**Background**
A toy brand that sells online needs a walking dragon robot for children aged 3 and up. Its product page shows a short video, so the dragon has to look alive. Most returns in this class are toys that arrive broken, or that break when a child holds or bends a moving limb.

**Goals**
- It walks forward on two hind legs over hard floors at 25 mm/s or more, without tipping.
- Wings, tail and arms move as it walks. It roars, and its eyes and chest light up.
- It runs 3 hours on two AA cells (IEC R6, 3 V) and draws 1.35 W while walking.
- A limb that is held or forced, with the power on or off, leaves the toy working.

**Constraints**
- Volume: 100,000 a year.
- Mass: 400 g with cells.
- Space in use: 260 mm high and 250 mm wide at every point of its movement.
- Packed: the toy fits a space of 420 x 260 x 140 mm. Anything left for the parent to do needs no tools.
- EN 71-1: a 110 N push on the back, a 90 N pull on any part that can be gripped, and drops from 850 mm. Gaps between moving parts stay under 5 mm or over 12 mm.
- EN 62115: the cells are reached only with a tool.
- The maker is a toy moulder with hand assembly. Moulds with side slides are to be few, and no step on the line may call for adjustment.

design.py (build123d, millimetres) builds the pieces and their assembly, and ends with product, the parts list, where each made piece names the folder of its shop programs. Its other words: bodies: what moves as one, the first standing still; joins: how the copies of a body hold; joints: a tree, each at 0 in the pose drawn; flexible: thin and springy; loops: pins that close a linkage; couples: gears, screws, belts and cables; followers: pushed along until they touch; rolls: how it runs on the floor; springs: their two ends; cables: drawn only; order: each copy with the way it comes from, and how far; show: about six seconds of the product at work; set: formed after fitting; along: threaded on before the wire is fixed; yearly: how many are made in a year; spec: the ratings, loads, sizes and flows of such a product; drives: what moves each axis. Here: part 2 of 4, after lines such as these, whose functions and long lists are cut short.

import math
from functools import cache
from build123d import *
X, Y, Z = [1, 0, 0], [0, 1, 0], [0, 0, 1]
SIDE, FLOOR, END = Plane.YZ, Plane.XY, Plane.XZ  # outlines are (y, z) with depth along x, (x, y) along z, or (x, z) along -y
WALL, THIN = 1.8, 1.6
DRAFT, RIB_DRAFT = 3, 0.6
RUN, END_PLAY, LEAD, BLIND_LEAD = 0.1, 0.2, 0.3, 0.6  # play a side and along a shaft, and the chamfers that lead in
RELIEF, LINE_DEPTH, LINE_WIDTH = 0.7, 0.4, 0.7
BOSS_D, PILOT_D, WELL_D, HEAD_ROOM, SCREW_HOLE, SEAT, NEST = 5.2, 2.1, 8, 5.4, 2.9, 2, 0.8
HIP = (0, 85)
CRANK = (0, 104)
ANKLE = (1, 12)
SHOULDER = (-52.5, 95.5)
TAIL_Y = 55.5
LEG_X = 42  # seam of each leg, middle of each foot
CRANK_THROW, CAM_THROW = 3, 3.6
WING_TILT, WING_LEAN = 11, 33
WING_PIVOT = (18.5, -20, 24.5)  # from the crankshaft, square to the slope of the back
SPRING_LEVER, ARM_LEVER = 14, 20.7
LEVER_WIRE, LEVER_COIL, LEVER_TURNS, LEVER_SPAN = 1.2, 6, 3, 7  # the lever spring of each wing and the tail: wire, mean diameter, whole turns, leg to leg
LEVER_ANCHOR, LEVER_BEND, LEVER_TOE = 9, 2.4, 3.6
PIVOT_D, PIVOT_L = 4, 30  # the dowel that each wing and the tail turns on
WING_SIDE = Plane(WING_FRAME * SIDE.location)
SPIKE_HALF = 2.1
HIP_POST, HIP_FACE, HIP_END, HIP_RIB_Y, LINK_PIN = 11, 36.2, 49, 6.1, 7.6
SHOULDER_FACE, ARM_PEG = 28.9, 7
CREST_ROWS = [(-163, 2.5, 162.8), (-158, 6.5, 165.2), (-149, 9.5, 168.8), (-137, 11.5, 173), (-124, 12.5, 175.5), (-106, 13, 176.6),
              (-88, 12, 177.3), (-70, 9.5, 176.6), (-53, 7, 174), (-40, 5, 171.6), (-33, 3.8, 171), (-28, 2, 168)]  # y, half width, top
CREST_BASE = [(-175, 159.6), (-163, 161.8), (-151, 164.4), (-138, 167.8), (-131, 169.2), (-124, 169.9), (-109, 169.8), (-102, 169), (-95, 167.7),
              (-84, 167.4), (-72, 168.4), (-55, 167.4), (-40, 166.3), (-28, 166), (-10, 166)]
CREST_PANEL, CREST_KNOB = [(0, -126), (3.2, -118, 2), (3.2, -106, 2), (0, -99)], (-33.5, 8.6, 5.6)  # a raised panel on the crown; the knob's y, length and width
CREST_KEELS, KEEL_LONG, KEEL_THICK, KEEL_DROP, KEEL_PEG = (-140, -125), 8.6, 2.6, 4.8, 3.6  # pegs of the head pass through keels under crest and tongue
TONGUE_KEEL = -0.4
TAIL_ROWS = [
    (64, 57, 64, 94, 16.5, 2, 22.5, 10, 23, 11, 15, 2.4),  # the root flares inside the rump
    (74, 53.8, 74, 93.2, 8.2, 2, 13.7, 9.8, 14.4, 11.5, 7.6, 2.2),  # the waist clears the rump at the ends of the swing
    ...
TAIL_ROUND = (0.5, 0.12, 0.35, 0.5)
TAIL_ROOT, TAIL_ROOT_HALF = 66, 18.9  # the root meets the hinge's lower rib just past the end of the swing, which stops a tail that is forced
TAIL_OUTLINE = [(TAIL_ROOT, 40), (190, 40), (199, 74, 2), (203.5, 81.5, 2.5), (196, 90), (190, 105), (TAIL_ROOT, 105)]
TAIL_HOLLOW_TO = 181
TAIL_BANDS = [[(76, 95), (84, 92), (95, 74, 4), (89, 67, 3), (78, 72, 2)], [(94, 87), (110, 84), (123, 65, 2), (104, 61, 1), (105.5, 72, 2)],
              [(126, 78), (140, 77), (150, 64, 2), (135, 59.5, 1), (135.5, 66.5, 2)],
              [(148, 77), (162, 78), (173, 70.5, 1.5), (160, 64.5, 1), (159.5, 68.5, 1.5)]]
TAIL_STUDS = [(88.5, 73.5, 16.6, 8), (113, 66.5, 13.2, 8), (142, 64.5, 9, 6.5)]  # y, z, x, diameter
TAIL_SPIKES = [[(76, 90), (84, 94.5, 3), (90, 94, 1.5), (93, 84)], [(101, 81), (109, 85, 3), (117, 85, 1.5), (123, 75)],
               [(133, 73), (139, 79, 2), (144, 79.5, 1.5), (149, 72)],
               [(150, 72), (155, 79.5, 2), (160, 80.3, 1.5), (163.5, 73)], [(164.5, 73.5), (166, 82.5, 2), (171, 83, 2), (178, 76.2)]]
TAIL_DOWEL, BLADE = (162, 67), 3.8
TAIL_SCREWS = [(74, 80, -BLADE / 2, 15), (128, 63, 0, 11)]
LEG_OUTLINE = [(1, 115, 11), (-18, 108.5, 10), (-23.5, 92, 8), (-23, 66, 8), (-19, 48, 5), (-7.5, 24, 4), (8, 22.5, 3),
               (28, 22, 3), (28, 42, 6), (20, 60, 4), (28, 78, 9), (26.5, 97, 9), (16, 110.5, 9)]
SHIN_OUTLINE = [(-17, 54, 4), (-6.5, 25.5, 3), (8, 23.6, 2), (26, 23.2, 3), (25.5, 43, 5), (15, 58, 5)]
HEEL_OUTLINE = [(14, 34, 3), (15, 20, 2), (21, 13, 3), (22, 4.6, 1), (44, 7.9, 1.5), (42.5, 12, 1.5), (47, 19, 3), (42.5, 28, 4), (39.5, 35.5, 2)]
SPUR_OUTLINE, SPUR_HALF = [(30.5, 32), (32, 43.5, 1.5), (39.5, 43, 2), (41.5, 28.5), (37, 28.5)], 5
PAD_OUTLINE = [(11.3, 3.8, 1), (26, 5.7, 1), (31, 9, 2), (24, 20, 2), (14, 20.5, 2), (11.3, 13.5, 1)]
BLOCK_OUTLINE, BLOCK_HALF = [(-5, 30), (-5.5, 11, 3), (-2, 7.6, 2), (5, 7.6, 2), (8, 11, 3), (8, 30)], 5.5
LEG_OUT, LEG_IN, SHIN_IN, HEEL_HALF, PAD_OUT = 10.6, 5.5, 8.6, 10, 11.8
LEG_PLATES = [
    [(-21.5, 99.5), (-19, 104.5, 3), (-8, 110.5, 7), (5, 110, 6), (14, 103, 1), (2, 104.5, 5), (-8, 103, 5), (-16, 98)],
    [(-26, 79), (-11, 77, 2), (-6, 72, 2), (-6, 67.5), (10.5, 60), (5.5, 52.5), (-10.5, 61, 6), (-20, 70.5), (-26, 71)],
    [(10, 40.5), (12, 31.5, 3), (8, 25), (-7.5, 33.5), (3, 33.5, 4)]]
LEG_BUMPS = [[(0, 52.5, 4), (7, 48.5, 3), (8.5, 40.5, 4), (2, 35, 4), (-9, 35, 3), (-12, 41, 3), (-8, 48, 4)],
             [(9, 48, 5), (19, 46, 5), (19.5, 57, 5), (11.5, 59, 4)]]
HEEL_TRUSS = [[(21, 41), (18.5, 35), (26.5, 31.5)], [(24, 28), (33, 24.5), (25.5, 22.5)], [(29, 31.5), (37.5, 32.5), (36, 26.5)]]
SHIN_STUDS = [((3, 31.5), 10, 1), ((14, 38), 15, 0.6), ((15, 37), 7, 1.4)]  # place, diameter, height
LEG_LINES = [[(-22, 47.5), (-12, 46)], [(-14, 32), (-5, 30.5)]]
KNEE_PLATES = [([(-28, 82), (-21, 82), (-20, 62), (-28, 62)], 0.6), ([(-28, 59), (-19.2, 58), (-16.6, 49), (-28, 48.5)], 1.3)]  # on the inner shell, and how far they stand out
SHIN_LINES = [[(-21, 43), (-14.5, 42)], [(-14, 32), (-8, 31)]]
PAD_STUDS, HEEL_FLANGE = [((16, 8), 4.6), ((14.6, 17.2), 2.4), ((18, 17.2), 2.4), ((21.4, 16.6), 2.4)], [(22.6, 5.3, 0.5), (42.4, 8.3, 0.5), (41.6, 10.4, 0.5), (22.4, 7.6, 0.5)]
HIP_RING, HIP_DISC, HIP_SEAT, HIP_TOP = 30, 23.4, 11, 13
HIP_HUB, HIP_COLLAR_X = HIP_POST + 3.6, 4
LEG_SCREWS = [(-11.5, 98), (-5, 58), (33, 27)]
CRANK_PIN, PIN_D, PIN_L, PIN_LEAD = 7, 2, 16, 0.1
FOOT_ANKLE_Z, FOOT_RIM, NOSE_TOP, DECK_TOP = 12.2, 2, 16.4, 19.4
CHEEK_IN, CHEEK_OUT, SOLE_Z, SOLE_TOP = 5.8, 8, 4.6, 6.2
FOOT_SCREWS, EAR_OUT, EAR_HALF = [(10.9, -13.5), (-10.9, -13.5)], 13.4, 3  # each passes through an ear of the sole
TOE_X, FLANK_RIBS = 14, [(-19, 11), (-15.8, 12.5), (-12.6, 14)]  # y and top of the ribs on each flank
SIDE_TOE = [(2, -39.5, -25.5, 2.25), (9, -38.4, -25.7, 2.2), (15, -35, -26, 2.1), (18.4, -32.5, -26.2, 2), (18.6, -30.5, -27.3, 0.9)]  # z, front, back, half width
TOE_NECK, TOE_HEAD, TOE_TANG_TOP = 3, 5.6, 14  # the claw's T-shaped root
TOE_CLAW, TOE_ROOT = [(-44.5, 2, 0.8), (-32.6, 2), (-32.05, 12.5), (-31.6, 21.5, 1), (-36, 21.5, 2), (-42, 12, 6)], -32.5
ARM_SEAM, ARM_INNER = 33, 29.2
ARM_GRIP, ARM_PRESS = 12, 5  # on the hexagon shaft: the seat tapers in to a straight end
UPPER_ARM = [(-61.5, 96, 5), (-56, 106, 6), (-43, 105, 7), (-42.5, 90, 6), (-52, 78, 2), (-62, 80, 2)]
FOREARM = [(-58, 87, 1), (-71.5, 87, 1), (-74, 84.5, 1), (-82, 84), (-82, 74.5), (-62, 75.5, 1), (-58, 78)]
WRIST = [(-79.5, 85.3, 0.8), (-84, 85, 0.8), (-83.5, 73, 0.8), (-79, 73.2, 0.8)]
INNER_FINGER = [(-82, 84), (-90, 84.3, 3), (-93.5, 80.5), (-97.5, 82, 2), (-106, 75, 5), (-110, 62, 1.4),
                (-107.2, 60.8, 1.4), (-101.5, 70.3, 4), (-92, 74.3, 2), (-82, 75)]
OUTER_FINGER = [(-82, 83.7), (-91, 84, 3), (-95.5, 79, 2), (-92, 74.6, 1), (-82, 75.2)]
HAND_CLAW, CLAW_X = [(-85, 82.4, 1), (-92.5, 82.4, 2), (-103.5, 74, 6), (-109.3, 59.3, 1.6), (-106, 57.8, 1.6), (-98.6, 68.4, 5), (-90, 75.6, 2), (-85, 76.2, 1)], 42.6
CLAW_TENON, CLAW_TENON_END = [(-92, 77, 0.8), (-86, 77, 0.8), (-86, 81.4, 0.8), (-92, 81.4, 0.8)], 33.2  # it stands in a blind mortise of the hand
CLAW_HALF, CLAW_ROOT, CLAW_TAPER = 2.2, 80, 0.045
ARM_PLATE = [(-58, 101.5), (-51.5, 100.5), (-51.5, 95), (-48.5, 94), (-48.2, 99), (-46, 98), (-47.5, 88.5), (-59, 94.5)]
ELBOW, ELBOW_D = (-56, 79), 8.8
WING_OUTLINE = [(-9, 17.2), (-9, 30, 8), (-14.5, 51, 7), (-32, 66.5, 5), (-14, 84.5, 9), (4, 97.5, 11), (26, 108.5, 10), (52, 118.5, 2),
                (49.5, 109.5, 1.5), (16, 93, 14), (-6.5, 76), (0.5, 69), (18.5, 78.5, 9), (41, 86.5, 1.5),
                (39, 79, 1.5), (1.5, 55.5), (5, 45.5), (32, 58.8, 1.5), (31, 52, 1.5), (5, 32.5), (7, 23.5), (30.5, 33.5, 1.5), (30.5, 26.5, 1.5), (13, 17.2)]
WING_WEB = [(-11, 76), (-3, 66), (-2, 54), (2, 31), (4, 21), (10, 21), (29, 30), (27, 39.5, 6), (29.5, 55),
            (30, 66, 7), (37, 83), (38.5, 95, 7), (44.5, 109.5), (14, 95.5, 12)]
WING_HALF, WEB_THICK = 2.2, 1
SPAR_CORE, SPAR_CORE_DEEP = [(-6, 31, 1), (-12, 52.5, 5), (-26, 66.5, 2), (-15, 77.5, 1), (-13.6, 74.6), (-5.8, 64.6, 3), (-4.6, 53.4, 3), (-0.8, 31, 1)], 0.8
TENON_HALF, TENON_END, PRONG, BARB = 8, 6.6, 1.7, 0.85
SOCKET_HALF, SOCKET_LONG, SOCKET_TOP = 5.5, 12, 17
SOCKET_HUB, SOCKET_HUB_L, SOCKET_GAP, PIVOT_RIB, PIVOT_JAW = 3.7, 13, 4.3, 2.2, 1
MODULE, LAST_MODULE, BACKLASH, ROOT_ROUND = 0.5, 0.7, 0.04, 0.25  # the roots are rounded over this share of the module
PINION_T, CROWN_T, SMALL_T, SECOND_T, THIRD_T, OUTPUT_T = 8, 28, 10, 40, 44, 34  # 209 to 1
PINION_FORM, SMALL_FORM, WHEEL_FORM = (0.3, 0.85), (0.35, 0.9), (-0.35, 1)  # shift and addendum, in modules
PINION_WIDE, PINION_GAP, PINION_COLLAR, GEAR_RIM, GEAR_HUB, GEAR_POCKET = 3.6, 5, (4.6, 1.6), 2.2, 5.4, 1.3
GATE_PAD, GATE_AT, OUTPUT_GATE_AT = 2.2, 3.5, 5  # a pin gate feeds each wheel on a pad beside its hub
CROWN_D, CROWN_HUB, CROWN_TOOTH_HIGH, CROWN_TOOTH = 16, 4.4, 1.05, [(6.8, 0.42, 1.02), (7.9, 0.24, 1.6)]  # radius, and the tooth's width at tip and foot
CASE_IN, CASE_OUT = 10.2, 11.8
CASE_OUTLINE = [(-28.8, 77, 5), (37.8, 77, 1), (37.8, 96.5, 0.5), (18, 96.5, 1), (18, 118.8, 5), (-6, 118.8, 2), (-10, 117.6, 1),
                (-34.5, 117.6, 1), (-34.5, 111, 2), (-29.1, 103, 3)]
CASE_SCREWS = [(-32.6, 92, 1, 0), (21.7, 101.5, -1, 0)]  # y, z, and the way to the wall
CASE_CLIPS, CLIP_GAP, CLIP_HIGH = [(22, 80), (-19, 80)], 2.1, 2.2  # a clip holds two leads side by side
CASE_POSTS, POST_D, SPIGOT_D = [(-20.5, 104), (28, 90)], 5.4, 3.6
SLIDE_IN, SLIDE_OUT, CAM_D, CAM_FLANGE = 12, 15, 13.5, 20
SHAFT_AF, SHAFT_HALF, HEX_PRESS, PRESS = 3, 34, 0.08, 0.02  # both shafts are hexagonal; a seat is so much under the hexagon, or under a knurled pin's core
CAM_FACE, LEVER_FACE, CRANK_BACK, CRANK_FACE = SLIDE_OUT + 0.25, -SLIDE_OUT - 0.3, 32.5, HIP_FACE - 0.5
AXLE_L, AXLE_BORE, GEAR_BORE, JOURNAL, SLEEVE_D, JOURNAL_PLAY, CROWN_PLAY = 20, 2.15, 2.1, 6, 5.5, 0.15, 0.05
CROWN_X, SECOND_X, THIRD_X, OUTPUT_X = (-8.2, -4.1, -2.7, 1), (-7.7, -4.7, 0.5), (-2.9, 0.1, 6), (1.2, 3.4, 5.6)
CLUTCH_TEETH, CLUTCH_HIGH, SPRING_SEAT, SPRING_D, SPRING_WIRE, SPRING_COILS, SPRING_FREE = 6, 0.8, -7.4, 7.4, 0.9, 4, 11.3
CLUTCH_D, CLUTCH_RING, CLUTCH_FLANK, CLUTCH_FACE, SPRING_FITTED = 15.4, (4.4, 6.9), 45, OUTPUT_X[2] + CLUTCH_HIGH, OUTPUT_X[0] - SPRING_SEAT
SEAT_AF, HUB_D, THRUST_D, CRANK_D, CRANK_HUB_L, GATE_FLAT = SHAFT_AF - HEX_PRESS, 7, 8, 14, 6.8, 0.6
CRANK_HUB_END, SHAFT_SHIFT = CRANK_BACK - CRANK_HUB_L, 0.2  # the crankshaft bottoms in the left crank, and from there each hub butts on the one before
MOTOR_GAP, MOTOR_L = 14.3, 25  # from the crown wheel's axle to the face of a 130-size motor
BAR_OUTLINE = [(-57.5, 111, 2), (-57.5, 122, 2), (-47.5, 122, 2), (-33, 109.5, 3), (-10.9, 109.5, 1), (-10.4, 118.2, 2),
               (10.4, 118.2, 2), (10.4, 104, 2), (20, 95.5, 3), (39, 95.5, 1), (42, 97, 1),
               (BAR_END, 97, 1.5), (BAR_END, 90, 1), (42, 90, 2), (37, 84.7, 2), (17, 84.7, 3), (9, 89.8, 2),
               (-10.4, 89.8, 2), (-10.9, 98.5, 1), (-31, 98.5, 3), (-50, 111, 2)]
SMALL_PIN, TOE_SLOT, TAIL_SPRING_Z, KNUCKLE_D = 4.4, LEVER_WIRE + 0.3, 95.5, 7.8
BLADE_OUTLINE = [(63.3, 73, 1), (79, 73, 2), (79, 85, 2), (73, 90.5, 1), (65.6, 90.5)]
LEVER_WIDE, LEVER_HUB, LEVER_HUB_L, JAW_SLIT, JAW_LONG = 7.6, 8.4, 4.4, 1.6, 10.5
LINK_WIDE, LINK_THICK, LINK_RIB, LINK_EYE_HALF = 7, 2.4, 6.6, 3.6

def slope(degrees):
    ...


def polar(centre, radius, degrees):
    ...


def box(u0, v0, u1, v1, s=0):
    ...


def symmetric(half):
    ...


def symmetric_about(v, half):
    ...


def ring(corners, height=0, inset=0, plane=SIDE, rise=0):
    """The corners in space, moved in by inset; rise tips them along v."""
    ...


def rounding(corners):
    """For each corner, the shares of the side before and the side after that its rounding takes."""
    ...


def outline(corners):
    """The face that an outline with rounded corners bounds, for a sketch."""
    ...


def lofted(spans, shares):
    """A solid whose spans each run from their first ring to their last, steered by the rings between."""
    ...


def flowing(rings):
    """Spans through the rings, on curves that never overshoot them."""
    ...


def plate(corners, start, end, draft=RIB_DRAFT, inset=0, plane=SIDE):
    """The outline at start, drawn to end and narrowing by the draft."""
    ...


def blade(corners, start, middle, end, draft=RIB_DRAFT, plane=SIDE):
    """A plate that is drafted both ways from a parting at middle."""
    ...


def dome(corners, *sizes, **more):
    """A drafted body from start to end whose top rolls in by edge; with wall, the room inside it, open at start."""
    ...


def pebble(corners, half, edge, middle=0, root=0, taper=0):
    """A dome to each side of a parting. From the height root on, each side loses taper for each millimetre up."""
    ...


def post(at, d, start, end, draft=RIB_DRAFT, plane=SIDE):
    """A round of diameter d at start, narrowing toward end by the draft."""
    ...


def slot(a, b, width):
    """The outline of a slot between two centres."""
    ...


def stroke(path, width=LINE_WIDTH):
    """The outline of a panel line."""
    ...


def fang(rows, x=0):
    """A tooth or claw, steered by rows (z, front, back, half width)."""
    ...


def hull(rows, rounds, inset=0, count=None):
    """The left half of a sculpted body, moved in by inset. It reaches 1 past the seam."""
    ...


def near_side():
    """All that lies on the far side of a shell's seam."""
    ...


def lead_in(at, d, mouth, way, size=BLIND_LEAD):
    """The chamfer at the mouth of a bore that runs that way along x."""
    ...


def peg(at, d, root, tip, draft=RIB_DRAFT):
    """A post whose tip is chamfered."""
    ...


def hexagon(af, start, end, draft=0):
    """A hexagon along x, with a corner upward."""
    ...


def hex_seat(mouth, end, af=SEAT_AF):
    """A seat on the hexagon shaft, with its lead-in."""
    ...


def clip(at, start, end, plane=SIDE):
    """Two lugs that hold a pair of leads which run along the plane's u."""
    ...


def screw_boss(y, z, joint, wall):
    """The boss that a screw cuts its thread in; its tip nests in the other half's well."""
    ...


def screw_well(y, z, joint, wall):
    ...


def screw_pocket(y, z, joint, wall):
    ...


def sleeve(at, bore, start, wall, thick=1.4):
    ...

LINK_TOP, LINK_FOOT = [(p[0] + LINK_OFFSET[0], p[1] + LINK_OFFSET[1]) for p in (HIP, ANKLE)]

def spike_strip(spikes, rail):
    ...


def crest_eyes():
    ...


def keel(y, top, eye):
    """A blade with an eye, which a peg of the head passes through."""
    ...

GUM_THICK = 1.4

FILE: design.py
# Half of each gum, and its teeth: x, y, turn, length, height
UPPER_GUM_OUTLINE, LOWER_GUM_OUTLINE = [(5.8, -13.8, 2), (9.1, -10, 2), (13.8, 17)], [(5.2, -12, 2), (7.9, -9, 2), (13, 19)]
UPPER_TEETH = [(2.4, -12.3, 90, 4, 4), (6.7, -10, -35, 4, 4), (8.6, -5.3, -10, 4.6, 4.3),
               (9.6, 0.2, -10, 5, 4.3), (10.6, 5.8, -10, 5, 4.2), (11.6, 11.2, -10, 4.8, 4.2)]
LOWER_TEETH = [(2, -10.4, 90, 3.4, 5), (5.7, -9, -40, 3.4, 4.6), (7.2, -5, -10, 3.8, 4.8),
               (8.2, 0, -10, 4.6, 4.8), (9.2, 5.6, -10, 5, 4.8), (10.3, 11.6, -10, 5.2, 5)]


def tooth_row(gum, teeth):
    with BuildPart() as row:
        add(plate(symmetric(gum), -GUM_THICK, 0, 0, plane=FLOOR))
        for x, y, turn, long, high in teeth:
            tooth = fang([(z * high - 0.3, -long * f / 2, long * f / 2, 1.35 * f) for z, f in ((0, 1), (0.3, 0.93), (0.6, 0.76), (0.85, 0.52), (1.05, 0.2))])
            add([Pos(s * x, y) * Rot(0, 0, s * turn) * tooth for s in (1, -1)])
    return row.part


def make_upper_teeth():
    return tooth_row(UPPER_GUM_OUTLINE, UPPER_TEETH)


def make_lower_teeth():
    with BuildPart() as row:
        add(tooth_row(LOWER_GUM_OUTLINE, LOWER_TEETH))
        with BuildSketch(), Locations((0, TONGUE_KEEL)):  # the slot for the tongue's keel
            Rectangle(KEEL_THICK + 2 * RUN, KEEL_LONG + 2 * RUN)
        extrude(amount=-GUM_THICK, mode=Mode.SUBTRACT)
    return row.part


TONGUE_ROWS = [(-8.4, 1.6, 3.6), (-6.5, 3.8, 5.6), (-2.5, 5.2, 4.6), (2, 6, 3.8), (8, 6.8, 5.8), (13, 7.2, 7), (18.5, 7, 5.8)]  # y, half width, height


def vault(rows):
    """A body that flows through arches (y, half width, base, top), each widest at its base."""
    rings = [[Vector(half, y, base), Vector(0.93 * half, y, top), Vector(-0.93 * half, y, top), Vector(-half, y, base)] for y, half, base, top in rows]
    return lofted(flowing(rings), [(0, 0), (1, 0.5), (0.5, 1), (0, 0)])


def tongue_hollow():
    return vault([(y, half - 2, -0.5, high - 2.2) for y, half, high in TONGUE_ROWS[2:]]) & plate(box(-9, -2, 9, 16), -0.4, 9, DRAFT, plane=FLOOR)


def make_tongue():
    with BuildPart() as tongue:
        add(vault([(y, half, -0.5, high) for y, half, high in TONGUE_ROWS]))
        add(plate(box(-12, -8.3, 12, 18.3), 0, 9, DRAFT, plane=FLOOR), mode=Mode.INTERSECT)
        add(tongue_hollow(), mode=Mode.SUBTRACT)
        add(keel(TONGUE_KEEL, 2.8, -KEEL_DROP))
    return tongue.part


def crest_base(y):
    (y0, z0), (y1, z1) = next((a, b) for a, b in zip(CREST_BASE, CREST_BASE[1:]) if y <= b[0])
    return z0 + (z1 - z0) * (y - y0) / (y1 - y0)


def under_crest():
    line = Edge.make_spline([(-40, y, z) for y, z in CREST_BASE])
    corners = [line @ 1, (-40, CREST_BASE[-1][0], 140), (-40, CREST_BASE[0][0], 140), line @ 0]
    return Solid.extrude(Face(Wire([line, *(Edge.make_line(a, b) for a, b in zip(corners, corners[1:]))])), (80, 0, 0))


def crest_hollow(wall=2.6):
    hollow = vault([(y, half - wall, crest_base(y) - 1, top - wall) for y, half, top in CREST_ROWS[2:10]])
    return hollow & plate(box(-20, -146, 20, -43), 160, 180, DRAFT, plane=FLOOR)


def make_crest():
    """It is soft, as it stands out far behind the head."""
    with BuildPart() as crest:
        add(vault([(y, half, crest_base(y) - 1, top) for y, half, top in CREST_ROWS]))
        for y, half, top in [[u + (v - u) * k / 4 for u, v in zip(a, b)] for a, b in zip(CREST_ROWS[4:7], CREST_ROWS[5:]) for k in range(4)][1:]:  # two serrated ridges
            add([Solid.make_cone(1.7, 0.8, 1.9, Plane((s * half * 0.4, y, top - 1.7))) for s in (1, -1)])
        add(vault([(y, half, crest_base(y) - 1, top + LINE_DEPTH) for y, half, top in CREST_ROWS]) & plate(symmetric(CREST_PANEL), 172, 180, plane=FLOOR))
        y, long, wide = CREST_KNOB
        add(dome(box(-wide / 2, y - long / 2, wide / 2, y + long / 2, wide), crest_base(y) + 1, crest_base(y) + 5.6, 1.6, plane=FLOOR))
        add(plate(box(-20, -162.8, 20, -28.2), 160, 180, DRAFT, plane=FLOOR), mode=Mode.INTERSECT)
        add([under_crest(), crest_hollow()], mode=Mode.SUBTRACT)
        add([keel(y, crest_base(y) + 3.7, z) for y, z in crest_eyes()])
    return crest.part


# ---------------------------------------------------------------- Tail
@cache
def tail_body(inset):
    if inset > LINE_DEPTH:
        return hull(TAIL_ROWS, TAIL_ROUND, inset, 7) & plate(box(TAIL_ROOT + inset, 40, TAIL_HOLLOW_TO - inset, 105), 0, 25)
    return hull(TAIL_ROWS, TAIL_ROUND, inset) & plate(TAIL_OUTLINE, 0, TAIL_ROOT_HALF)


@cache
def tail_core():
    return tail_body(THIN / 2).fuse(near_side())


def tail_pockets(left):
    return [] if left else [screw_pocket(*s) for s in TAIL_SCREWS]


def tail_notches():
    blade_slot = plate(box(TAIL_ROOT - 3, BLADE_OUTLINE[0][1] - RUN, TAIL_ROOT + 3, BLADE_OUTLINE[-1][1] + RUN), -1, BLADE / 2 + 0.1)
    return [blade_slot, *(plate(s, -1, SPIKE_HALF + 0.1, inset=-0.12) for s in TAIL_SPIKES)]


@cache
def tail_shell():
    with BuildPart() as shell:
        add(tail_body(0))
        add([tail_body(-0.6) & plate(p, 0, 25, 0) for p in TAIL_BANDS])
        add([dome(box(y - d / 2, z - d / 2.6, y + d / 2, z + d / 2.6, d), x - 1.2, x + 2, d / 3.6) for y, z, x, d in TAIL_STUDS])
        add(tail_body(THIN), mode=Mode.SUBTRACT)
    return shell.part


def tail_half(left):
    with BuildPart() as half:
        add(tail_shell())
        inside = [(screw_boss if left else screw_well)(*s) for s in TAIL_SCREWS]
        if left:
            inside[0] = inside[0].cut(post(TAIL_SCREWS[0][:2], 12, -BLADE, END_PLAY - BLADE / 2, 0))  # the boss stops short, so that its screw clamps the blade
            inside += [sleeve(TAIL_SCREWS[0][:2], BOSS_D - 0.5, BLADE / 2, 18, 1.2), post(TAIL_DOWEL, 2, -2.5, 8, 0)]
            y, z = TAIL_SCREWS[0][:2]  # a web ties the boss that carries the tail to the end wall
            inside.append(plate(box(TAIL_ROOT + 0.8, z - 0.6, y - 1.8, z + 0.6), BLADE / 2 + 0.3, 20, -0.5))
        else:
            inside[0] = inside[0].cut(post(TAIL_SCREWS[0][:2], 12, 0, BLADE / 2, 0))
            inside.append(sleeve(TAIL_DOWEL, 2.15, 0, 8, 1.1))
        add([rib & tail_core() for rib in inside])
        add(tail_pockets(left) + tail_notches(), mode=Mode.SUBTRACT)
        if not left:
            mirror(about=SIDE, mode=Mode.REPLACE)
    return half.part


def make_left_tail():
    return tail_half(True)


def make_right_tail():
    return tail_half(False)


def make_tail_spikes():
    return spike_strip(TAIL_SPIKES, [(79, 88.3), (93, 83.1), (103, 79.5), (122, 74.4), (134, 72.2), (150, 71.2), (164, 72.3), (171, 73.8)])


# ---------------------------------------------------------------- Legs and feet
def leg_lobes(outer, wall=0):
    if outer:
        lobes = [dome(LEG_OUTLINE, 0, LEG_OUT, 4.2, wall), dome(PAD_OUTLINE, 0, PAD_OUT, 1.2, wall, full=0.85)]
    else:
        lobes = [dome(LEG_OUTLINE, 0, LEG_IN, 1.5, wall), dome(SHIN_OUTLINE, 0, SHIN_IN, 2.5, wall)]
    return [*lobes, dome(HEEL_OUTLINE, 0, HEEL_HALF, 1.2, wall, full=0.85), dome(SPUR_OUTLINE, 0, SPUR_HALF, 1, wall),
            dome(BLOCK_OUTLINE, 0, BLOCK_HALF, 0.6, wall, full=0.85)]


@cache
def leg_core(outer):
    return near_side().fuse(*leg_lobes(outer, THIN / 2))


def leg_pockets(outer):
    """The bore that runs on the hip post, the crank's slot, and the screws' heads."""
    return [] if outer else [post(HIP, HIP_POST + 0.25, LEG_IN + 0.5, -9, 0.5), plate(crank_slot(), LEG_IN + 0.5, -1, 0.5),
                             *(screw_pocket(y, z, 0, 8) for y, z in LEG_SCREWS)]


def leg_notches():
    """The leg is open below for the sole's heel."""
    return [plate([(8.7, -2), (40.9, -2), (40.9, 13), (38.2, 21.5), (8.7, 21.5)], -1, HEEL_HALF - THIN, DRAFT), plate(box(9, 15, 19.6, 27), -1, LINK_RIB / 2 + 0.4, DRAFT)]


def leg_shell(outer):
    """A shell on +x of the seam."""
    with BuildPart() as shell:
        add(leg_lobes(outer))
        if outer:
            grown, shrunk = dome(LEG_OUTLINE, 0, LEG_OUT, 4.2, -0.6), dome(LEG_OUTLINE, 0, LEG_OUT, 4.2, LINE_DEPTH)
            add([grown & plate(p, 0, 14) for p in LEG_PLATES])
            add([plate(stroke(p), -1, 14, 0).cut(shrunk) for p in LEG_LINES], mode=Mode.SUBTRACT)
            add([dome(p, LEG_OUT - 1.3, LEG_OUT + 1.2, 1.5) for p in LEG_BUMPS])
            add([post(p, d, PAD_OUT - 0.6, PAD_OUT + 0.7, 20) for p, d in PAD_STUDS])
            add([plate(p, HEEL_HALF - 0.5, 14, 0).cut(shrunk) for p in HEEL_TRUSS], mode=Mode.SUBTRACT)
            add(post(HIP, HIP_RING + 1, LEG_OUT - 1, HIP_TOP, 16))
            add(post(HIP, HIP_DISC + 0.8, HIP_SEAT, 15, 0), mode=Mode.SUBTRACT)
        else:
            add([dome(LEG_OUTLINE, 0, LEG_IN, 1.5, -proud) & plate(p, 0, LEG_IN - 0.7) for p, proud in KNEE_PLATES])
            add([plate(stroke(p), -1, LEG_IN - 0.5, 0).cut(dome(LEG_OUTLINE, 0, LEG_IN, 1.5, LINE_DEPTH)) for p in SHIN_LINES], mode=Mode.SUBTRACT)
            add(dome(HEEL_FLANGE, HEEL_HALF - 1.2, HEEL_HALF + 1, 0.5))
            add([*(post(p, d, SHIN_IN - 0.8, SHIN_IN + high, 20) for p, d, high in SHIN_STUDS),
                 dome([(29, 22, 1), (38, 20.5, 1), (38, 11.6, 1), (30, 10.2, 1)], HEEL_HALF - 0.5, HEEL_HALF + 0.8, 0.6)])
        add(leg_lobes(outer, THIN), mode=Mode.SUBTRACT)
        inside = [(screw_boss if outer else screw_well)(y, z, 0, 9) for y, z in LEG_SCREWS] + [post(ANKLE, PIN_D + 3, 0, 6, -RIB_DRAFT)]
        if outer:  # the collar that steadies the end of the hub
            inside.append(post(HIP, HIP_HUB + 2.6, HIP_COLLAR_X, LEG_OUT, -1))
        else:  # the hub on the hip post and the crank's slot
            inside += [post(HIP, HIP_HUB, LEG_IN, LEG_X - HIP_END + 0.2), plate(crank_slot(), 0, 6, -RIB_DRAFT, -1.4)]
        add([rib & leg_core(outer) for rib in inside])
        holes = [collar_bore()] if outer else [plate(slot(polar(LINK_TOP, 2.4, -80), polar(LINK_TOP, 2.4, 100), LINK_PIN + 0.9), 2, 9, 0)]
        add([*holes, post(ANKLE, PIN_D + 0.15, -1, 7, 0), *leg_pockets(outer), *leg_notches()], mode=Mode.SUBTRACT)
    return shell.part


def collar_bore():
    """The hip's screw and washer go in through it."""
    return post(HIP, HIP_HUB + RUN, HIP_COLLAR_X - RUN, HIP_SEAT + 1, 1)


def crank_slot():
    return slot((CRANK[0], CRANK[1] - CRANK_THROW - 0.2), (CRANK[0], CRANK[1] + CRANK_THROW + 0.2), CRANK_PIN + 2 * RUN)


def other_hand(piece):
    with BuildPart() as mirrored:
        add(piece)
        mirror(about=SIDE, mode=Mode.REPLACE)
    return mirrored.part


@cache
def make_left_outer_leg():
    return leg_shell(True)


def make_right_outer_leg():
    return other_hand(make_left_outer_leg())


@cache
def make_right_inner_leg():
    return leg_shell(False)


def make_left_inner_leg():
    return other_hand(make_right_inner_leg())


def foot_lobes(wall=0):
    lobes = [(symmetric([(13, -31.2, 3), (13, -9, 1)]), NOSE_TOP, 2.6, 0), (symmetric([(15.4, -21.5, 1.5), (15.4, -6.5, 1.5)]), 17.6, 1.4, 0.08),
             (symmetric([(11.6, -19.5, 2.5), (11.2, 14, 1)]), DECK_TOP, 1.2, 0),
             (symmetric([(4.2, TOE_ROOT, 1.5), (5, -8, 1.5)]), 19.2, 2.4, -0.13)]
    return [dome(plan, FOOT_RIM, top, edge, wall, FLOOR, rise, 0.85) for plan, top, edge, rise in lobes]


def foot_core():
    return Solid.make_box(80, 120, 30, Plane((-40, -70, FOOT_RIM - 30))).fuse(*foot_lobes(THIN / 2))


def toe_tang(play=0, reach=1.5, back=3):
    """The claw's root slides up into a T-slot in the nose of the foot."""
    lean, low, top = Vector(0, (TOE_TANG_TOP - FOOT_RIM) * slope(DRAFT)), FOOT_RIM - 10 * play, TOE_TANG_TOP + play
    neck, head = box(-TOE_NECK / 2, TOE_ROOT - reach, TOE_NECK / 2, TOE_ROOT + 2.8), box(-TOE_HEAD / 2, TOE_ROOT + 1.8, TOE_HEAD / 2, TOE_ROOT + back)
    return [lofted([[ring(plan, low, -play, FLOOR), [p + lean for p in ring(plan, top, (top - low) * slope(RIB_DRAFT) - play, FLOOR)]]], rounding(plan))
            for plan in (neck, head)]


def foot_notches():
    """The side walls rise toward the heel; the deck is open for the ankle."""
    return [plate([(-11, FOOT_RIM - 1), (-9.5, SOLE_TOP + 0.6), (7.5, 9.5), (8.5, 24), (22, 24), (22, FOOT_RIM - 1)], -20, 20, 0),
            plate(box(-BLOCK_HALF - 0.45, -7, BLOCK_HALF + 0.45, 12), 10, 24, plane=FLOOR), *toe_tang(RUN / 2, RUN, 4.5)]


def make_foot():
    """The cover with the toes, screwed onto the sole."""
    with BuildPart() as foot:
        add(foot_lobes())
        add([fang(SIDE_TOE, s * TOE_X) for s in (1, -1)])
        add([plate(box(s * 9, -28.5, s * 14.8, -19), FOOT_RIM, 14.5, DRAFT, plane=FLOOR) for s in (1, -1)])
        add([dome(box(s * 13.6, y - 1.1, s * 16, y + 1.1, 0.6), FOOT_RIM, top, 0.4, plane=FLOOR) for y, top in FLANK_RIBS for s in (1, -1)])
        add(foot_lobes(THIN), mode=Mode.SUBTRACT)
        add([post(p, BOSS_D, SOLE_TOP, 18, -RIB_DRAFT, FLOOR).cut(post(p, PILOT_D, SOLE_TOP, 16, plane=FLOOR)) & foot_core() for p in FOOT_SCREWS])
        add(foot_notches(), mode=Mode.SUBTRACT)
    return foot.part


def make_toe_claw():
    with BuildPart() as claw:
        add(pebble(TOE_CLAW, CLAW_HALF, 1.2, root=FOOT_RIM, taper=0.04))
        add(toe_tang())
    return claw.part


# ---------------------------------------------------------------- Arms
def arm_pockets():
    """The claw lies in a rebate of the outer finger, and its tenon in a mortise."""
    floor = [(CLAW_X - CLAW_HALF - 0.05 + CLAW_TAPER * (CLAW_ROOT - z), z) for z in (90, 50)]
    rebate = [(y, z + math.copysign(3, z - CLAW_ROOT), *s) for y, z, *s in HAND_CLAW]  # it is open above and below
    return [plate(rebate, CLAW_X - 3, 50, -DRAFT, -0.1) & plate([*floor, (55, 50), (55, 90)], 80, 115, 0, plane=END),
            plate(CLAW_TENON, CLAW_X, CLAW_TENON_END - END_PLAY, RIB_DRAFT, -0.05)]


def arm_notches():
    """The arm is cored out from its inner side, between ribs."""
    bays = [(box(-70, 77, -62, 85.2, 0.5), 41.5), (box(-77.2, 76.6, -71.3, 82.8, 0.5), 41.5),
            (box(-82.5, 76.4, -78.5, 82.6, 0.5), 41.3)]
    return [dome(UPPER_ARM, ARM_INNER - 1, 40, 1.6, THIN + 0.1).cut(plate(box(-70, 70, -45, 83.6), 20, 42, -RIB_DRAFT)),
            *(plate(p, 28, top, 1) for p, top in bays)]


@cache
def make_left_arm():
    with BuildPart() as arm:
        for corners, inner, outer, edge in ((UPPER_ARM, ARM_INNER, 40, 1.6), (FOREARM, 30.2, 43.3, 0.7), (WRIST, 29.6, 44.2, 0.3)):
            add([dome(corners, ARM_SEAM, outer, edge), dome(corners, ARM_SEAM, inner, min(edge, 0.5))])
        add([pebble(INNER_FINGER, CLAW_HALF, 1, ARM_SEAM, CLAW_ROOT, -CLAW_TAPER), dome(OUTER_FINGER, ARM_SEAM, 43, 1.2)])
        add([post(ELBOW, ELBOW_D, ARM_SEAM, 42.5, DRAFT), post(ELBOW, ELBOW_D, ARM_SEAM, 29, DRAFT), plate(ARM_PLATE, 39, 40.6, 0)])
        add([post(ELBOW, 3.6, 43, 36.5, 1), post(ELBOW, 3.6, 28.5, 35, 1), *arm_notches(), *arm_pockets()], mode=Mode.SUBTRACT)
        add(post(SHOULDER, ARM_PEG + 0.15, 38.6, 21, 0.5))  # the peg on the arm shaft
        mouth, straight = SHAFT_HALF - ARM_GRIP, SHAFT_HALF - ARM_PRESS
        holes = [post((0, 0), SHAFT_AF + 1.3, 20, mouth), lead_in((0, 0), SHAFT_AF, mouth, 1), hexagon(SEAT_AF, straight, mouth, -RIB_DRAFT),
                 hexagon(SEAT_AF, straight, SHAFT_HALF), post((0, 0), 2.4, SHAFT_HALF, 38)]
        add([ARM_SHAFT * hole for hole in holes], mode=Mode.SUBTRACT)
    return arm.part


def make_right_arm():
    return other_hand(make_left_arm())


def make_hand_claw():
    """The left hand's."""
    with BuildPart() as claw:
        add(pebble(HAND_CLAW, CLAW_HALF, 1.1, root=CLAW_ROOT, taper=-CLAW_TAPER))
        add(plate(CLAW_TENON, 0, CLAW_TENON_END - CLAW_X))
    return claw.part


def make_right_hand_claw():
    return other_hand(make_hand_claw())


# ---------------------------------------------------------------- Wings
def frame_pockets():
    """The rebate for the web, and the hollow of the spar."""
    return [plate(WING_WEB, 0, WEB_THICK / 2 + 0.02, 0, -0.5), plate(SPAR_CORE, 0, SPAR_CORE_DEEP, DRAFT)]


@cache
def make_left_wing_frame():
    """The frame on the +x face of either wing. Its catch is let go through a window of the socket."""
    with BuildPart() as frame:
        add(dome(WING_OUTLINE, 0, WING_HALF, 0.6))
        prong = [(TENON_HALF, SOCKET_TOP + 1), (TENON_HALF, TENON_END + 2.4), (TENON_HALF + BARB, TENON_END + 2.4),
                 (TENON_HALF + BARB, TENON_END + 2), (TENON_HALF - 0.3, TENON_END), (TENON_HALF - PRONG, TENON_END), (TENON_HALF - PRONG, SOCKET_TOP + 0.2)]
        tongue = [(TENON_HALF - PRONG - 1.2, SOCKET_TOP + 0.2), (TENON_HALF - PRONG - 1.2, TENON_END, 0.8),
                  (-TENON_HALF, TENON_END, 1), (-TENON_HALF, SOCKET_TOP + 1)]
        add(plate(prong + tongue, 0, WING_HALF, 0))  # the tenon with its catch
        add(frame_pockets(), mode=Mode.SUBTRACT)
    return frame.part


def make_right_wing_frame():
    return other_hand(make_left_wing_frame())


def make_wing_web():
    """The thin, translucent skin that two frames hold between them."""
    with BuildPart() as web:
        with BuildSketch(SIDE):
            add(outline(WING_WEB))
        extrude(amount=WEB_THICK / 2, both=True)
    return web.part


def socket_pockets():
    """The mortise for the wing with two grooves for the lever spring's anchor, and a notch in each flank."""
    mortise = plate(box(-WING_HALF - 0.15, -TENON_HALF - 0.15, WING_HALF + 0.15, TENON_HALF + 0.15), TENON_END - 0.4, SOCKET_TOP + 5, -0.5, plane=FLOOR)
    half = LEVER_WIRE / 2 + RUN
    grooves = [plate(box(-LEVER_COIL / 2 - half, y - half, -LEVER_COIL / 2 + half, y + half), SOCKET_GAP, SOCKET_TOP + 5, -0.5, plane=FLOOR)
               for y in (-LEVER_SPAN / 2, LEVER_SPAN / 2)]
    return [mortise, *grooves, *(plate(box(s * (SOCKET_HALF - 0.7), -5, s * 8, 7), SOCKET_TOP - 2.5, SOCKET_TOP + 5, -DRAFT, plane=FLOOR) for s in (1, -1))]

def socket_gap():
    """The room for the lever spring between the knuckles."""
    return plate(box(-8, -SOCKET_GAP, 8, SOCKET_GAP), SOCKET_GAP, -9, -0.5, plane=FLOOR)


@cache
def make_left_wing_socket():
    """About its dowel; the wing stands along +z."""
    with BuildPart() as socket:
        add(blade([(2.4, 2), (SOCKET_HALF, 6.5, 1), (SOCKET_HALF, SOCKET_TOP, 0.8), (-SOCKET_HALF, SOCKET_TOP, 0.8), (-SOCKET_HALF, 4, 0.5), (-2.4, 1.6)],
                  -SOCKET_LONG, 0, SOCKET_LONG, plane=END))
        add([post((0, 0), 2 * SOCKET_HUB, 0, s * SOCKET_HUB_L, plane=END) for s in (1, -1)])
        add([*socket_pockets(), socket_gap(), *(post((0, 0), PIVOT_D + RUN, 0, s * SOCKET_HUB_L, -RIB_DRAFT, END) for s in (1, -1))], mode=Mode.SUBTRACT)
        add([post((0, 0), PIVOT_D + 2 * (RUN + LEAD), s * SOCKET_HUB_L, s * (SOCKET_HUB_L - 2 * LEAD), 45, END) for s in (1, -1)], mode=Mode.SUBTRACT)
        add(plate(box(-WING_HALF - 0.4, TENON_END - 0.4, WING_HALF + 0.4, TENON_END + 2.5), -TENON_HALF, -13, -0.5, plane=END), mode=Mode.SUBTRACT)  # the window for the catch
    return socket.part


def make_lever_spring():
    """The lever of a wing or the tail, in a socket's frame. Its anchor stands along +z, and yoke or push bar takes its toe.

    At 0.26 N m a radian it sags 2 degrees under a wing. A limb that is forced only winds it: 41 degrees at most, to the limb's stop,
    which is 1300 MPa in the wire and 13 N on yoke or push bar. Let go, the limb springs back.
    """
    r, y, heading = LEVER_COIL / 2, LEVER_SPAN / 2, LEVER_HEADING
    in_plane = lambda point, level: Vector(point[0], level, point[1])
    start, corner = in_plane(polar((0, 0), r, heading - 90), y), in_plane(LEVER_TIP, y)
    with BuildPart() as spring:
        with BuildSketch(END):  # the coils
            Circle(r + LEVER_WIRE / 2 + 0.01)
            Circle(r - LEVER_WIRE / 2 - 0.01, mode=Mode.SUBTRACT)
        extrude(amount=y + LEVER_WIRE / 2 + 0.01, both=True)
        with BuildSketch(Plane((-r, -y, 0))):
            Circle(LEVER_WIRE / 2)
        extrude(amount=LEVER_ANCHOR)
        with BuildLine() as leg:
            FilletPolyline(start, corner, corner - Vector(0, LEVER_BEND + LEVER_TOE, 0), radius=LEVER_BEND)
        with BuildSketch(Plane(start, z_dir=corner - start)):
            Circle(LEVER_WIRE / 2)
        sweep(path=leg.line)
    return spring.part


def make_right_wing_socket():
    return other_hand(make_left_wing_socket())


# ---------------------------------------------------------------- Gearbox: gears, cams and plain bores run in grease
def centres(wheel, module=MODULE):
    """The teeth are thinned for backlash, and the load only ever parts the axles. With all play taken up, each contact ratio stays over 1.1."""
    return module * (SMALL_T + wheel) / 2


THIRD_WAY, SECOND_WAY, CROWN_WAY = 180, 270, -15  # from each axle to the next faster one
THIRD = polar(CRANK, centres(OUTPUT_T, LAST_MODULE), THIRD_WAY)
SECOND = polar(THIRD, centres(THIRD_T), SECOND_WAY)
CROWN = polar(SECOND, centres(SECOND_T), CROWN_WAY)
MOTOR_Y = CROWN[0] + MOTOR_GAP
CASE_WAYS = [(CROWN, CROWN_X, CROWN_PLAY), (SECOND, SECOND_X, END_PLAY), (THIRD, THIRD_X, END_PLAY)]  # its mesh keeps the crown wheel on its right-hand boss


def toothed(teeth, x, module=MODULE):
    """Involute teeth of 20 degrees with round roots, across the plane at x. Pinions are shifted out, and wheels in."""
    shift, addendum = {PINION_T: PINION_FORM, SMALL_T: SMALL_FORM}.get(teeth, WHEEL_FORM)
    pitch = module * teeth / 2
    base, root, tip = pitch * math.cos(math.radians(20)), pitch + module * (shift - 1.25), pitch + module * (shift + addendum)
    involute = lambda r: math.sqrt(max(r / base, 1) ** 2 - 1) - math.acos(min(base / r, 1))
    half = lambda r: math.degrees((module * (math.pi / 2 + 2 * shift * slope(20)) - BACKLASH) / (2 * pitch) + involute(pitch) - involute(r))
    foot, edges = root + module * ROOT_ROUND, []
    for k in range(teeth):
        at = lambda r, side, turn=0: Vector(x, *polar((0, 0), r, 360 * (k + turn) / teeth + side * half(r)))
        edges += [Edge.make_three_point_arc(*(at(r, side) for r in (foot, (foot + tip) / 2, tip))) for side in (-1, 1)]
        edges += [Edge.make_line(at(tip, -1), at(tip, 1)), Edge.make_three_point_arc(at(foot, 1), at(root, 0, 0.5), at(foot, -1, 1))]
    return Face(Wire(edges))


def mouths(builder, d, *places):
    """The edges where a bore of that diameter opens, at these x."""
    return [e for e in builder.edges().filter_by(GeomType.CIRCLE) if abs(e.radius - d / 2) < 0.005 and any(abs(e.arc_center.X - x) < 0.01 for x in places)]


def make_pinion():
    """Its plain collar takes the gate."""
    d, length = PINION_COLLAR
    with BuildPart() as pinion:
        extrude(toothed(PINION_T, 0), PINION_WIDE, dir=X)
        with BuildSketch(SIDE):
            Circle(d / 2)
        extrude(amount=-length)
        with Locations(SIDE.offset(PINION_WIDE)):
            Hole((PIN_D - PRESS) / 2)
        chamfer(mouths(pinion, PIN_D - PRESS, -length), LEAD)
    return pinion.part


def make_crown_gear():
    back, disc_back, root, hub_end = CROWN_X
    with BuildPart() as tooth:
        for radius, tip, foot in CROWN_TOOTH:
            with BuildSketch(SIDE.offset(radius)):
                Polygon((-foot / 2, 0), (foot / 2, 0), (tip / 2, CROWN_TOOTH_HIGH), (-tip / 2, CROWN_TOOTH_HIGH), align=None)
        loft(ruled=True)
    with BuildPart() as gear:
        with BuildSketch(SIDE.offset(disc_back)):
            Circle(CROWN_D / 2)
        extrude(amount=root - disc_back)
        extrude(toothed(SMALL_T, back), disc_back - back, dir=X)
        with BuildSketch(SIDE.offset(root)):
            Circle(CROWN_HUB / 2)
        extrude(amount=hub_end - root, taper=RIB_DRAFT)
        with Locations(SIDE.offset(root)), PolarLocations(0, CROWN_T):
            add(tooth.part)
        with Locations(SIDE.offset(hub_end)):
            Hole(GEAR_BORE / 2)
        chamfer(mouths(gear, GEAR_BORE, back, hub_end), LEAD)
    return gear.part


def compound_gear(teeth, module, back, face, end):
    """A wheel, and a pinion of that module."""
    with BuildPart() as gear:
        extrude(toothed(teeth, back), face - back, dir=X)
        extrude(toothed(SMALL_T, face, module), end - face, dir=X)
        with BuildSketch(SIDE.offset(back)):
            Circle(MODULE * teeth / 2 - GEAR_RIM)
            Circle(GEAR_HUB / 2, mode=Mode.SUBTRACT)
            with Locations((GATE_AT, 0)):
                Circle(GATE_PAD / 2, mode=Mode.SUBTRACT)
        extrude(amount=GEAR_POCKET, mode=Mode.SUBTRACT)
        with Locations(SIDE.offset(end)):
            Hole(GEAR_BORE / 2)
        chamfer(mouths(gear, GEAR_BORE, back, end), LEAD)
    return gear.part


def make_second_gear():
    return compound_gear(SECOND_T, MODULE, *SECOND_X)


def make_third_gear():
    return compound_gear(THIRD_T, LAST_MODULE, *THIRD_X)


def clutch_tooth(way):
    """A face tooth: against 20 N of the spring, the greased ring of them rides over at about 0.2 N m."""
    (inner, outer), half = CLUTCH_RING, 90 / CLUTCH_TEETH
    sector = [polar((0, 0), r, a) for r, a in ((inner, -half), (outer, -half), (outer, half), (inner, half))]
    return plate(sector, 0, way * CLUTCH_HIGH, CLUTCH_FLANK, 0.01 - CLUTCH_HIGH * slope(CLUTCH_FLANK) / 2, FLOOR)


def make_output_gear():
    """It turns freely on the clutch plate's sleeve, and the spring holds it against the plate."""
    back, web, face = OUTPUT_X
    with BuildPart() as gear:
        extrude(toothed(OUTPUT_T, back, LAST_MODULE), face - back, dir=X)
        with BuildSketch(SIDE.offset(back)):
            Circle(LAST_MODULE * (OUTPUT_T / 2 - 1) - GEAR_RIM)
            Circle(SLEEVE_D / 2 + THIN, mode=Mode.SUBTRACT)
            with Locations((OUTPUT_GATE_AT, 0)):
                Circle(GATE_PAD / 2, mode=Mode.SUBTRACT)
        extrude(amount=web - back, mode=Mode.SUBTRACT)
        with Locations(SIDE.offset(face)):
            Hole((SLEEVE_D + RUN) / 2)
            with PolarLocations(0, CLUTCH_TEETH):
                add(clutch_tooth(1))
        chamfer(mouths(gear, SLEEVE_D + RUN, face), LEAD)
    return gear.part


def make_clutch_plate():
    """Its journal is the crankshaft's left bearing. The collar butts on its sleeve, which so sets the spring's length and the end play."""
    shoulder = CASE_IN - END_PLAY
    with BuildPart() as clutch:
        for d, start, end, taper in ((CLUTCH_D, CLUTCH_FACE, CLUTCH_FACE + WALL, 0), (THRUST_D, CLUTCH_FACE + WALL, shoulder, RIB_DRAFT), (JOURNAL, shoulder, SLIDE_IN, 0),
                                     (SLEEVE_D, CLUTCH_FACE, SPRING_SEAT, 0.5)):
            with BuildSketch(SIDE.offset(start)):
                Circle(d / 2)
            extrude(amount=end - start, taper=taper)
        with Locations(SIDE.offset(CLUTCH_FACE)), PolarLocations(0, CLUTCH_TEETH, 180 / CLUTCH_TEETH):
            add(clutch_tooth(-1))
        chamfer(mouths(clutch, JOURNAL, SLIDE_IN), LEAD)
        add([*hex_seat(SLIDE_IN, OUTPUT_X[1]), post((0, 0), SHAFT_AF + 0.5, OUTPUT_X[1], SPRING_SEAT, -0.5)], mode=Mode.SUBTRACT)
    return clutch.part


def make_spring_collar():
    """Its journal is the crankshaft's right bearing."""
    shoulder = END_PLAY - CASE_IN
    with BuildPart() as collar:
        for d, start, end, taper in ((THRUST_D, SPRING_SEAT, shoulder, RIB_DRAFT), (JOURNAL, shoulder, -SLIDE_IN, 0)):
            with BuildSketch(SIDE.offset(start)):
                Circle(d / 2)
            extrude(amount=end - start, taper=taper)
        chamfer(mouths(collar, JOURNAL, -SLIDE_IN), LEAD)
        add(hex_seat(SPRING_SEAT, -SLIDE_IN), mode=Mode.SUBTRACT)
    return collar.part


def coil(d, wire, length):
    with BuildPart() as spring:
        with BuildSketch():
            Circle(d / 2)
            Circle(d / 2 - wire, mode=Mode.SUBTRACT)
        extrude(amount=length)
    return spring.part


def make_clutch_spring():
    return coil(SPRING_D, SPRING_WIRE, SPRING_FITTED)


def pin(d, length):
    with BuildPart() as rod:
        Cylinder(d / 2, length)
        chamfer(rod.edges().filter_by(GeomType.CIRCLE), d * PIN_LEAD)
    return rod.part


def make_shaft():
    """Its hexagon times all that sits on it: cranks and eccentrics on the one, both arms and their lever on the other."""
    with BuildPart() as shaft:
        with BuildSketch():
            RegularPolygon(SHAFT_AF / 2, 6, major_radius=False)
        extrude(amount=SHAFT_HALF, both=True)
    return shaft.part


def make_wing_pin():
    """A dowel; the tail turns on one too."""
    with BuildPart() as dowel:
        with Locations((0, 0, PIVOT_L / 2)):
            add(pin(PIVOT_D, PIVOT_L))
    return dowel.part


def make_foot_pin():
    """It is knurled at the end that goes in last."""
    return pin(PIN_D, PIN_L)


def make_eccentric():
    """Its flange keeps the yoke or the push bar against the gearbox. Its hub reaches from the journal to the crank."""
    with BuildPart() as cam:
        with BuildSketch(SIDE.offset(CAM_FACE)), Locations((0, CAM_THROW)):
            Circle(CAM_FLANGE / 2)
        extrude(amount=THIN)
        with BuildSketch(SIDE.offset(CAM_FACE)), Locations((0, CAM_THROW)):
            Circle(CAM_D / 2)
            Circle(CAM_D / 2 - WALL, mode=Mode.SUBTRACT)
            with Locations((0, -CAM_THROW)):
                Circle(JOURNAL / 2)
        extrude(amount=SLIDE_IN - CAM_FACE)
        with BuildSketch(SIDE.offset(CAM_FACE + THIN)):
            Circle(HUB_D / 2)
        extrude(amount=CRANK_HUB_END - CAM_FACE - THIN, taper=RIB_DRAFT)
        add([*hex_seat(SLIDE_IN, CRANK_HUB_END), lead_in((0, 0), SEAT_AF, CRANK_HUB_END, -1)], mode=Mode.SUBTRACT)
    return cam.part


def make_crank():
    with BuildPart() as crank:
        with BuildSketch(SIDE.offset(CRANK_BACK)):
            Circle(CRANK_D / 2)
            with Locations((0, -CRANK_D / 2)):  # a flat for the gate, whose stub would rub in the torso
                Rectangle(CRANK_D, 2 * GATE_FLAT, mode=Mode.SUBTRACT)
        extrude(amount=CRANK_FACE - CRANK_BACK, taper=RIB_DRAFT)
        with BuildSketch(SIDE.offset(CRANK_BACK)):
            Circle(HUB_D / 2)
        extrude(amount=-CRANK_HUB_L, taper=RIB_DRAFT)
        add([peg((0, CRANK_THROW), CRANK_PIN, CRANK_FACE, LEG_X - END_PLAY),
             post((0, CRANK_THROW), CRANK_PIN + 2 * LEAD, CRANK_FACE, CRANK_FACE + LEAD + RUN, 45)])  # the pin, and a chamfer at its root
        add([*hex_seat(CRANK_HUB_END, SHAFT_HALF + SHAFT_SHIFT), post((0, CRANK_THROW), CRANK_PIN - 4, LEG_X, CRANK_FACE)], mode=Mode.SUBTRACT)
    return crank.part


def case_room(inset):
    return plate(CASE_OUTLINE, -0.5, CASE_OUT - inset, 1, inset)


def case_notches():
    """The motor's tags stand out through the top."""
    return [plate(box(MOTOR_Y + MOTOR_L - 5, 93, MOTOR_Y + MOTOR_L, 98), -0.5, 6, DRAFT), post((0, CROWN[1]), 10.1, -MOTOR_Y - MOTOR_L + 1, -40, 0, END)]


def case_half(left):
    """It holds a 130-size motor by its flats and end bosses, the three axles and the crankshaft."""
    x, v, w = WING_PIVOT
    with BuildPart() as case:
        add(plate(CASE_OUTLINE, 0, CASE_OUT, 1))
        for s, foot in ((-1, 5.6), (1, 10.8)):  # lugs that keep the wing's dowel in its seats
            middle = v + s * (SOCKET_HUB_L + END_PLAY + PIVOT_RIB / 2)
            add([plate(box(middle - 1.2, foot, middle + 1.2, w - 3), 0, CASE_OUT - 0.5, plane=WING_SIDE),
                 plate(box(middle - 1.2, w - 3.3, middle + 1.2, w + 2.5), 0, x - PIVOT_D / 2 - END_PLAY, plane=WING_SIDE)])
        for y, z, to_y, to_z in CASE_SCREWS:
            add(plate(slot((y, z), (y + 4.5 * to_y, z + 4.5 * to_z), BOSS_D + 0.4), 0, SEAT, 0))
            if left:
                add([post((y, z), BOSS_D, SEAT, 9), plate(stroke([(y, z), (y + 4.5 * to_y, z + 4.5 * to_z)], 1.2), SEAT, 8)])
            add(post((y, z), PILOT_D + 0.1 if left else SCREW_HOLE + 0.2, 9, 0), mode=Mode.SUBTRACT)
        for p in CASE_POSTS:
            add([post(p, POST_D, CASE_OUT, SLIDE_OUT + 0.3), peg(p, SPIGOT_D, SLIDE_OUT + 0.3, SLIDE_OUT + 6)])
        if left:  # clips for the motor's leads, and the yoke's guides
            add([lug for at in CASE_CLIPS for lug in clip(at, CASE_OUT - 0.5, CASE_OUT + CLIP_HIGH)])
            add([plate(box(s * (YOKE_HALF + 0.15), -20, s * (YOKE_HALF + 1.75), top), CASE_OUT, SLIDE_OUT - 0.2, 0, plane=WING_SIDE)
                 for s, top in ((-1, 1), (1, 9))])
        add([case_room(THIN), *(post(p, 2.4, CASE_IN - 1, SLIDE_OUT - 1.2) for p in CASE_POSTS)], mode=Mode.SUBTRACT)
        for p, layers, play in CASE_WAYS:
            add(post(p, 4.2, layers[-1] + END_PLAY if left else play - layers[0], CASE_IN + 0.5, -RIB_DRAFT))
            add(post(p, PIN_D + 0.03, AXLE_L / 2 + 0.3, 0, -0.5), mode=Mode.SUBTRACT)
        add(plate(box(MOTOR_Y - 1.6, 78, MOTOR_Y - 0.2, CROWN[1] + 7), 0, CASE_IN + 0.5, -RIB_DRAFT))  # the motor's front wall
        add([post((0, CROWN[1]), 6.05, 2 - MOTOR_Y, -MOTOR_Y, 0, END), post(CRANK, JOURNAL + JOURNAL_PLAY, CASE_IN - 1, CASE_OUT + 1, 0), *case_notches()],
            mode=Mode.SUBTRACT)
        if not left:
            mirror(about=SIDE, mode=Mode.REPLACE)
    return case.part


def make_left_gearbox():
    return case_half(True)


def make_right_gearbox():
    return case_half(False)


# ---------------------------------------------------------------- Linkage
CAM_WINDOW = (CAM_D / 2 + 0.1, CAM_D / 2 + CAM_THROW + 0.3)
YOKE_HALF, YOKE_BRIDGE, HEAD_THICK = CAM_WINDOW[1] + 2.6, (14.7, 18.2), 4.2
JAW_FLOOR, JAW_THROAT, JAW_MOUTH, JAW_UP, JAW_DOWN = 1.5, 6.2, 10, 3.2, 5.4  # each side of the yoke's head funnels a toe into its slot
YOKE_LIFT = -CAM_THROW * math.sin(math.radians(WING_TILT))
WING_LEVER_ANGLE = math.degrees(math.asin(YOKE_LIFT / SPRING_LEVER))
LEVER_WAY = 180 + WING_LEAN - WING_LEVER_ANGLE
LEVER_TIP, LEVER_HEADING = polar((0, 0), SPRING_LEVER, LEVER_WAY), LEVER_WAY + math.degrees(math.asin(LEVER_COIL / 2 / SPRING_LEVER))
TAIL_SWING, ARM_SWING = (math.degrees(math.asin(CAM_THROW / lever)) for lever in (SPRING_LEVER, ARM_LEVER))
TAIL_SPRING = Pos(0, TAIL_Y, TAIL_SPRING_Z) * Rot(90, 0, 0) * Rot(0, LEVER_WAY - 180, 0)  # its toe hangs down on the right
TOE_TIP_Z = TAIL_SPRING_Z + LEVER_SPAN / 2 - LEVER_BEND - LEVER_TOE
ARM_PIN, ARM_SHAFT = polar(SHOULDER, ARM_LEVER, 90 - ARM_SWING), Pos(0, *SHOULDER) * Rot(-ARM_SWING, 0, 0)


def make_wing_yoke():
    """About the crankshaft at mid-stroke: the eccentric runs in its window, the toes of the wings' levers in its head."""
    (high, wide), (low, top), (_, v, w) = CAM_WINDOW, YOKE_BRIDGE, WING_PIVOT
    with BuildPart() as yoke:
        add(plate([(-YOKE_HALF, -17, 1.5), (YOKE_HALF, -17, 1.5), (YOKE_HALF, high + 2.7, 1.5), (-3, high + 2.7, 1), (v + 5, top),
                   (v - 5, top), (v - 5, low - 4.5, 1), (-YOKE_HALF, 5.5, 1)], SLIDE_IN, SLIDE_OUT, 0))
        add(plate([(SLIDE_IN, low), (SLIDE_IN, top), (0, top + 0.1), (0, low + 0.1)], -v - 5, 5 - v, 0, plane=END))
        add(blade(box(v - HEAD_THICK / 2, top - 0.5, v + HEAD_THICK / 2, w + JAW_UP + 1), -JAW_MOUTH, 0, JAW_MOUTH, 1))
        add([plate(box(-wide, -high, wide, high, 2), SLIDE_IN, SLIDE_OUT, 0), plate(box(-wide, -14.4, wide, -high - 2.7, 1), SLIDE_IN, SLIDE_OUT, 0)],
            mode=Mode.SUBTRACT)
        jaw = [(JAW_FLOOR, w + TOE_SLOT / 2), (JAW_THROAT, w + TOE_SLOT / 2), (JAW_MOUTH, w + JAW_UP),
               (JAW_MOUTH, w - JAW_DOWN), (JAW_THROAT, w - TOE_SLOT / 2), (JAW_FLOOR, w - TOE_SLOT / 2)]
        add([plate([(s * x, z) for x, z in jaw], -v - 3, 3 - v, 0, plane=END) for s in (1, -1)], mode=Mode.SUBTRACT)
    return yoke.part


def make_push_bar():
    """At mid-stroke: its front slot rocks the arms, and its rear notch sways the tail."""
    wide, high = CAM_WINDOW
    with BuildPart() as bar:
        with BuildSketch(SIDE.offset(-SLIDE_OUT)):
            add(outline(BAR_OUTLINE))
            with Locations(CRANK):  # the eccentric's window
                RectangleRounded(2 * wide, 2 * high, 2, mode=Mode.SUBTRACT)
            with Locations(*CASE_POSTS):  # the guides
                SlotCenterToCenter(2 * (CAM_THROW + END_PLAY), POST_D + 2 * RUN, mode=Mode.SUBTRACT)
            with Locations((SHOULDER[0], ARM_PIN[1] + 0.15)):  # the arm lever's pin rises as it swings
                SlotCenterToCenter(1.3, SMALL_PIN + 2 * RUN, rotation=90, mode=Mode.SUBTRACT)
        extrude(amount=SLIDE_OUT - SLIDE_IN)
        with BuildSketch(FLOOR.offset(TOE_TIP_Z - 0.5)):  # it flares toward the side that the toe comes from
            add(outline(symmetric_about(TAIL_Y, [(-SLIDE_OUT, TOE_SLOT / 2), (-SLIDE_IN - 1, TOE_SLOT / 2), (-SLIDE_IN, TOE_SLOT / 2 + 1)])))
        extrude(amount=LEVER_SPAN, mode=Mode.SUBTRACT)
    return bar.part


def make_arm_lever():
    """Upright, between the push bar and the right shoulder's boss. Its slit hub is two springy jaws on the hexagon.

    Arms that are forced click on to the next flat at about 0.05 N m, ten times what their weight asks, with 40 MPa in the jaws.
    """
    with BuildPart() as lever:
        with BuildSketch(SIDE.offset(LEVER_FACE)):
            SlotArc(Edge.make_line((0, 0), (0, ARM_LEVER)), LEVER_WIDE)
        extrude(amount=-LINK_THICK)
        with BuildSketch(SIDE.offset(LEVER_FACE)):
            Circle(LEVER_HUB / 2)
        extrude(amount=LEVER_HUB_L, both=True, taper=RIB_DRAFT)
        with BuildSketch(SIDE.offset(LEVER_FACE)), Locations((0, ARM_LEVER)):
            Circle(SMALL_PIN / 2)
        extrude(amount=END_PLAY - SLIDE_IN - LEVER_FACE)
        chamfer(mouths(lever, SMALL_PIN, END_PLAY - SLIDE_IN), LEAD)
        add(hex_seat(LEVER_FACE + LEVER_HUB_L, LEVER_FACE - LEVER_HUB_L, SHAFT_AF), mode=Mode.SUBTRACT)
        add([plate(slot((0, -LEVER_HUB), (0, JAW_LONG), JAW_SLIT), LEVER_FACE, LEVER_FACE + s * LEVER_HUB, -RIB_DRAFT) for s in (1, -1)], mode=Mode.SUBTRACT)
    return lever.part
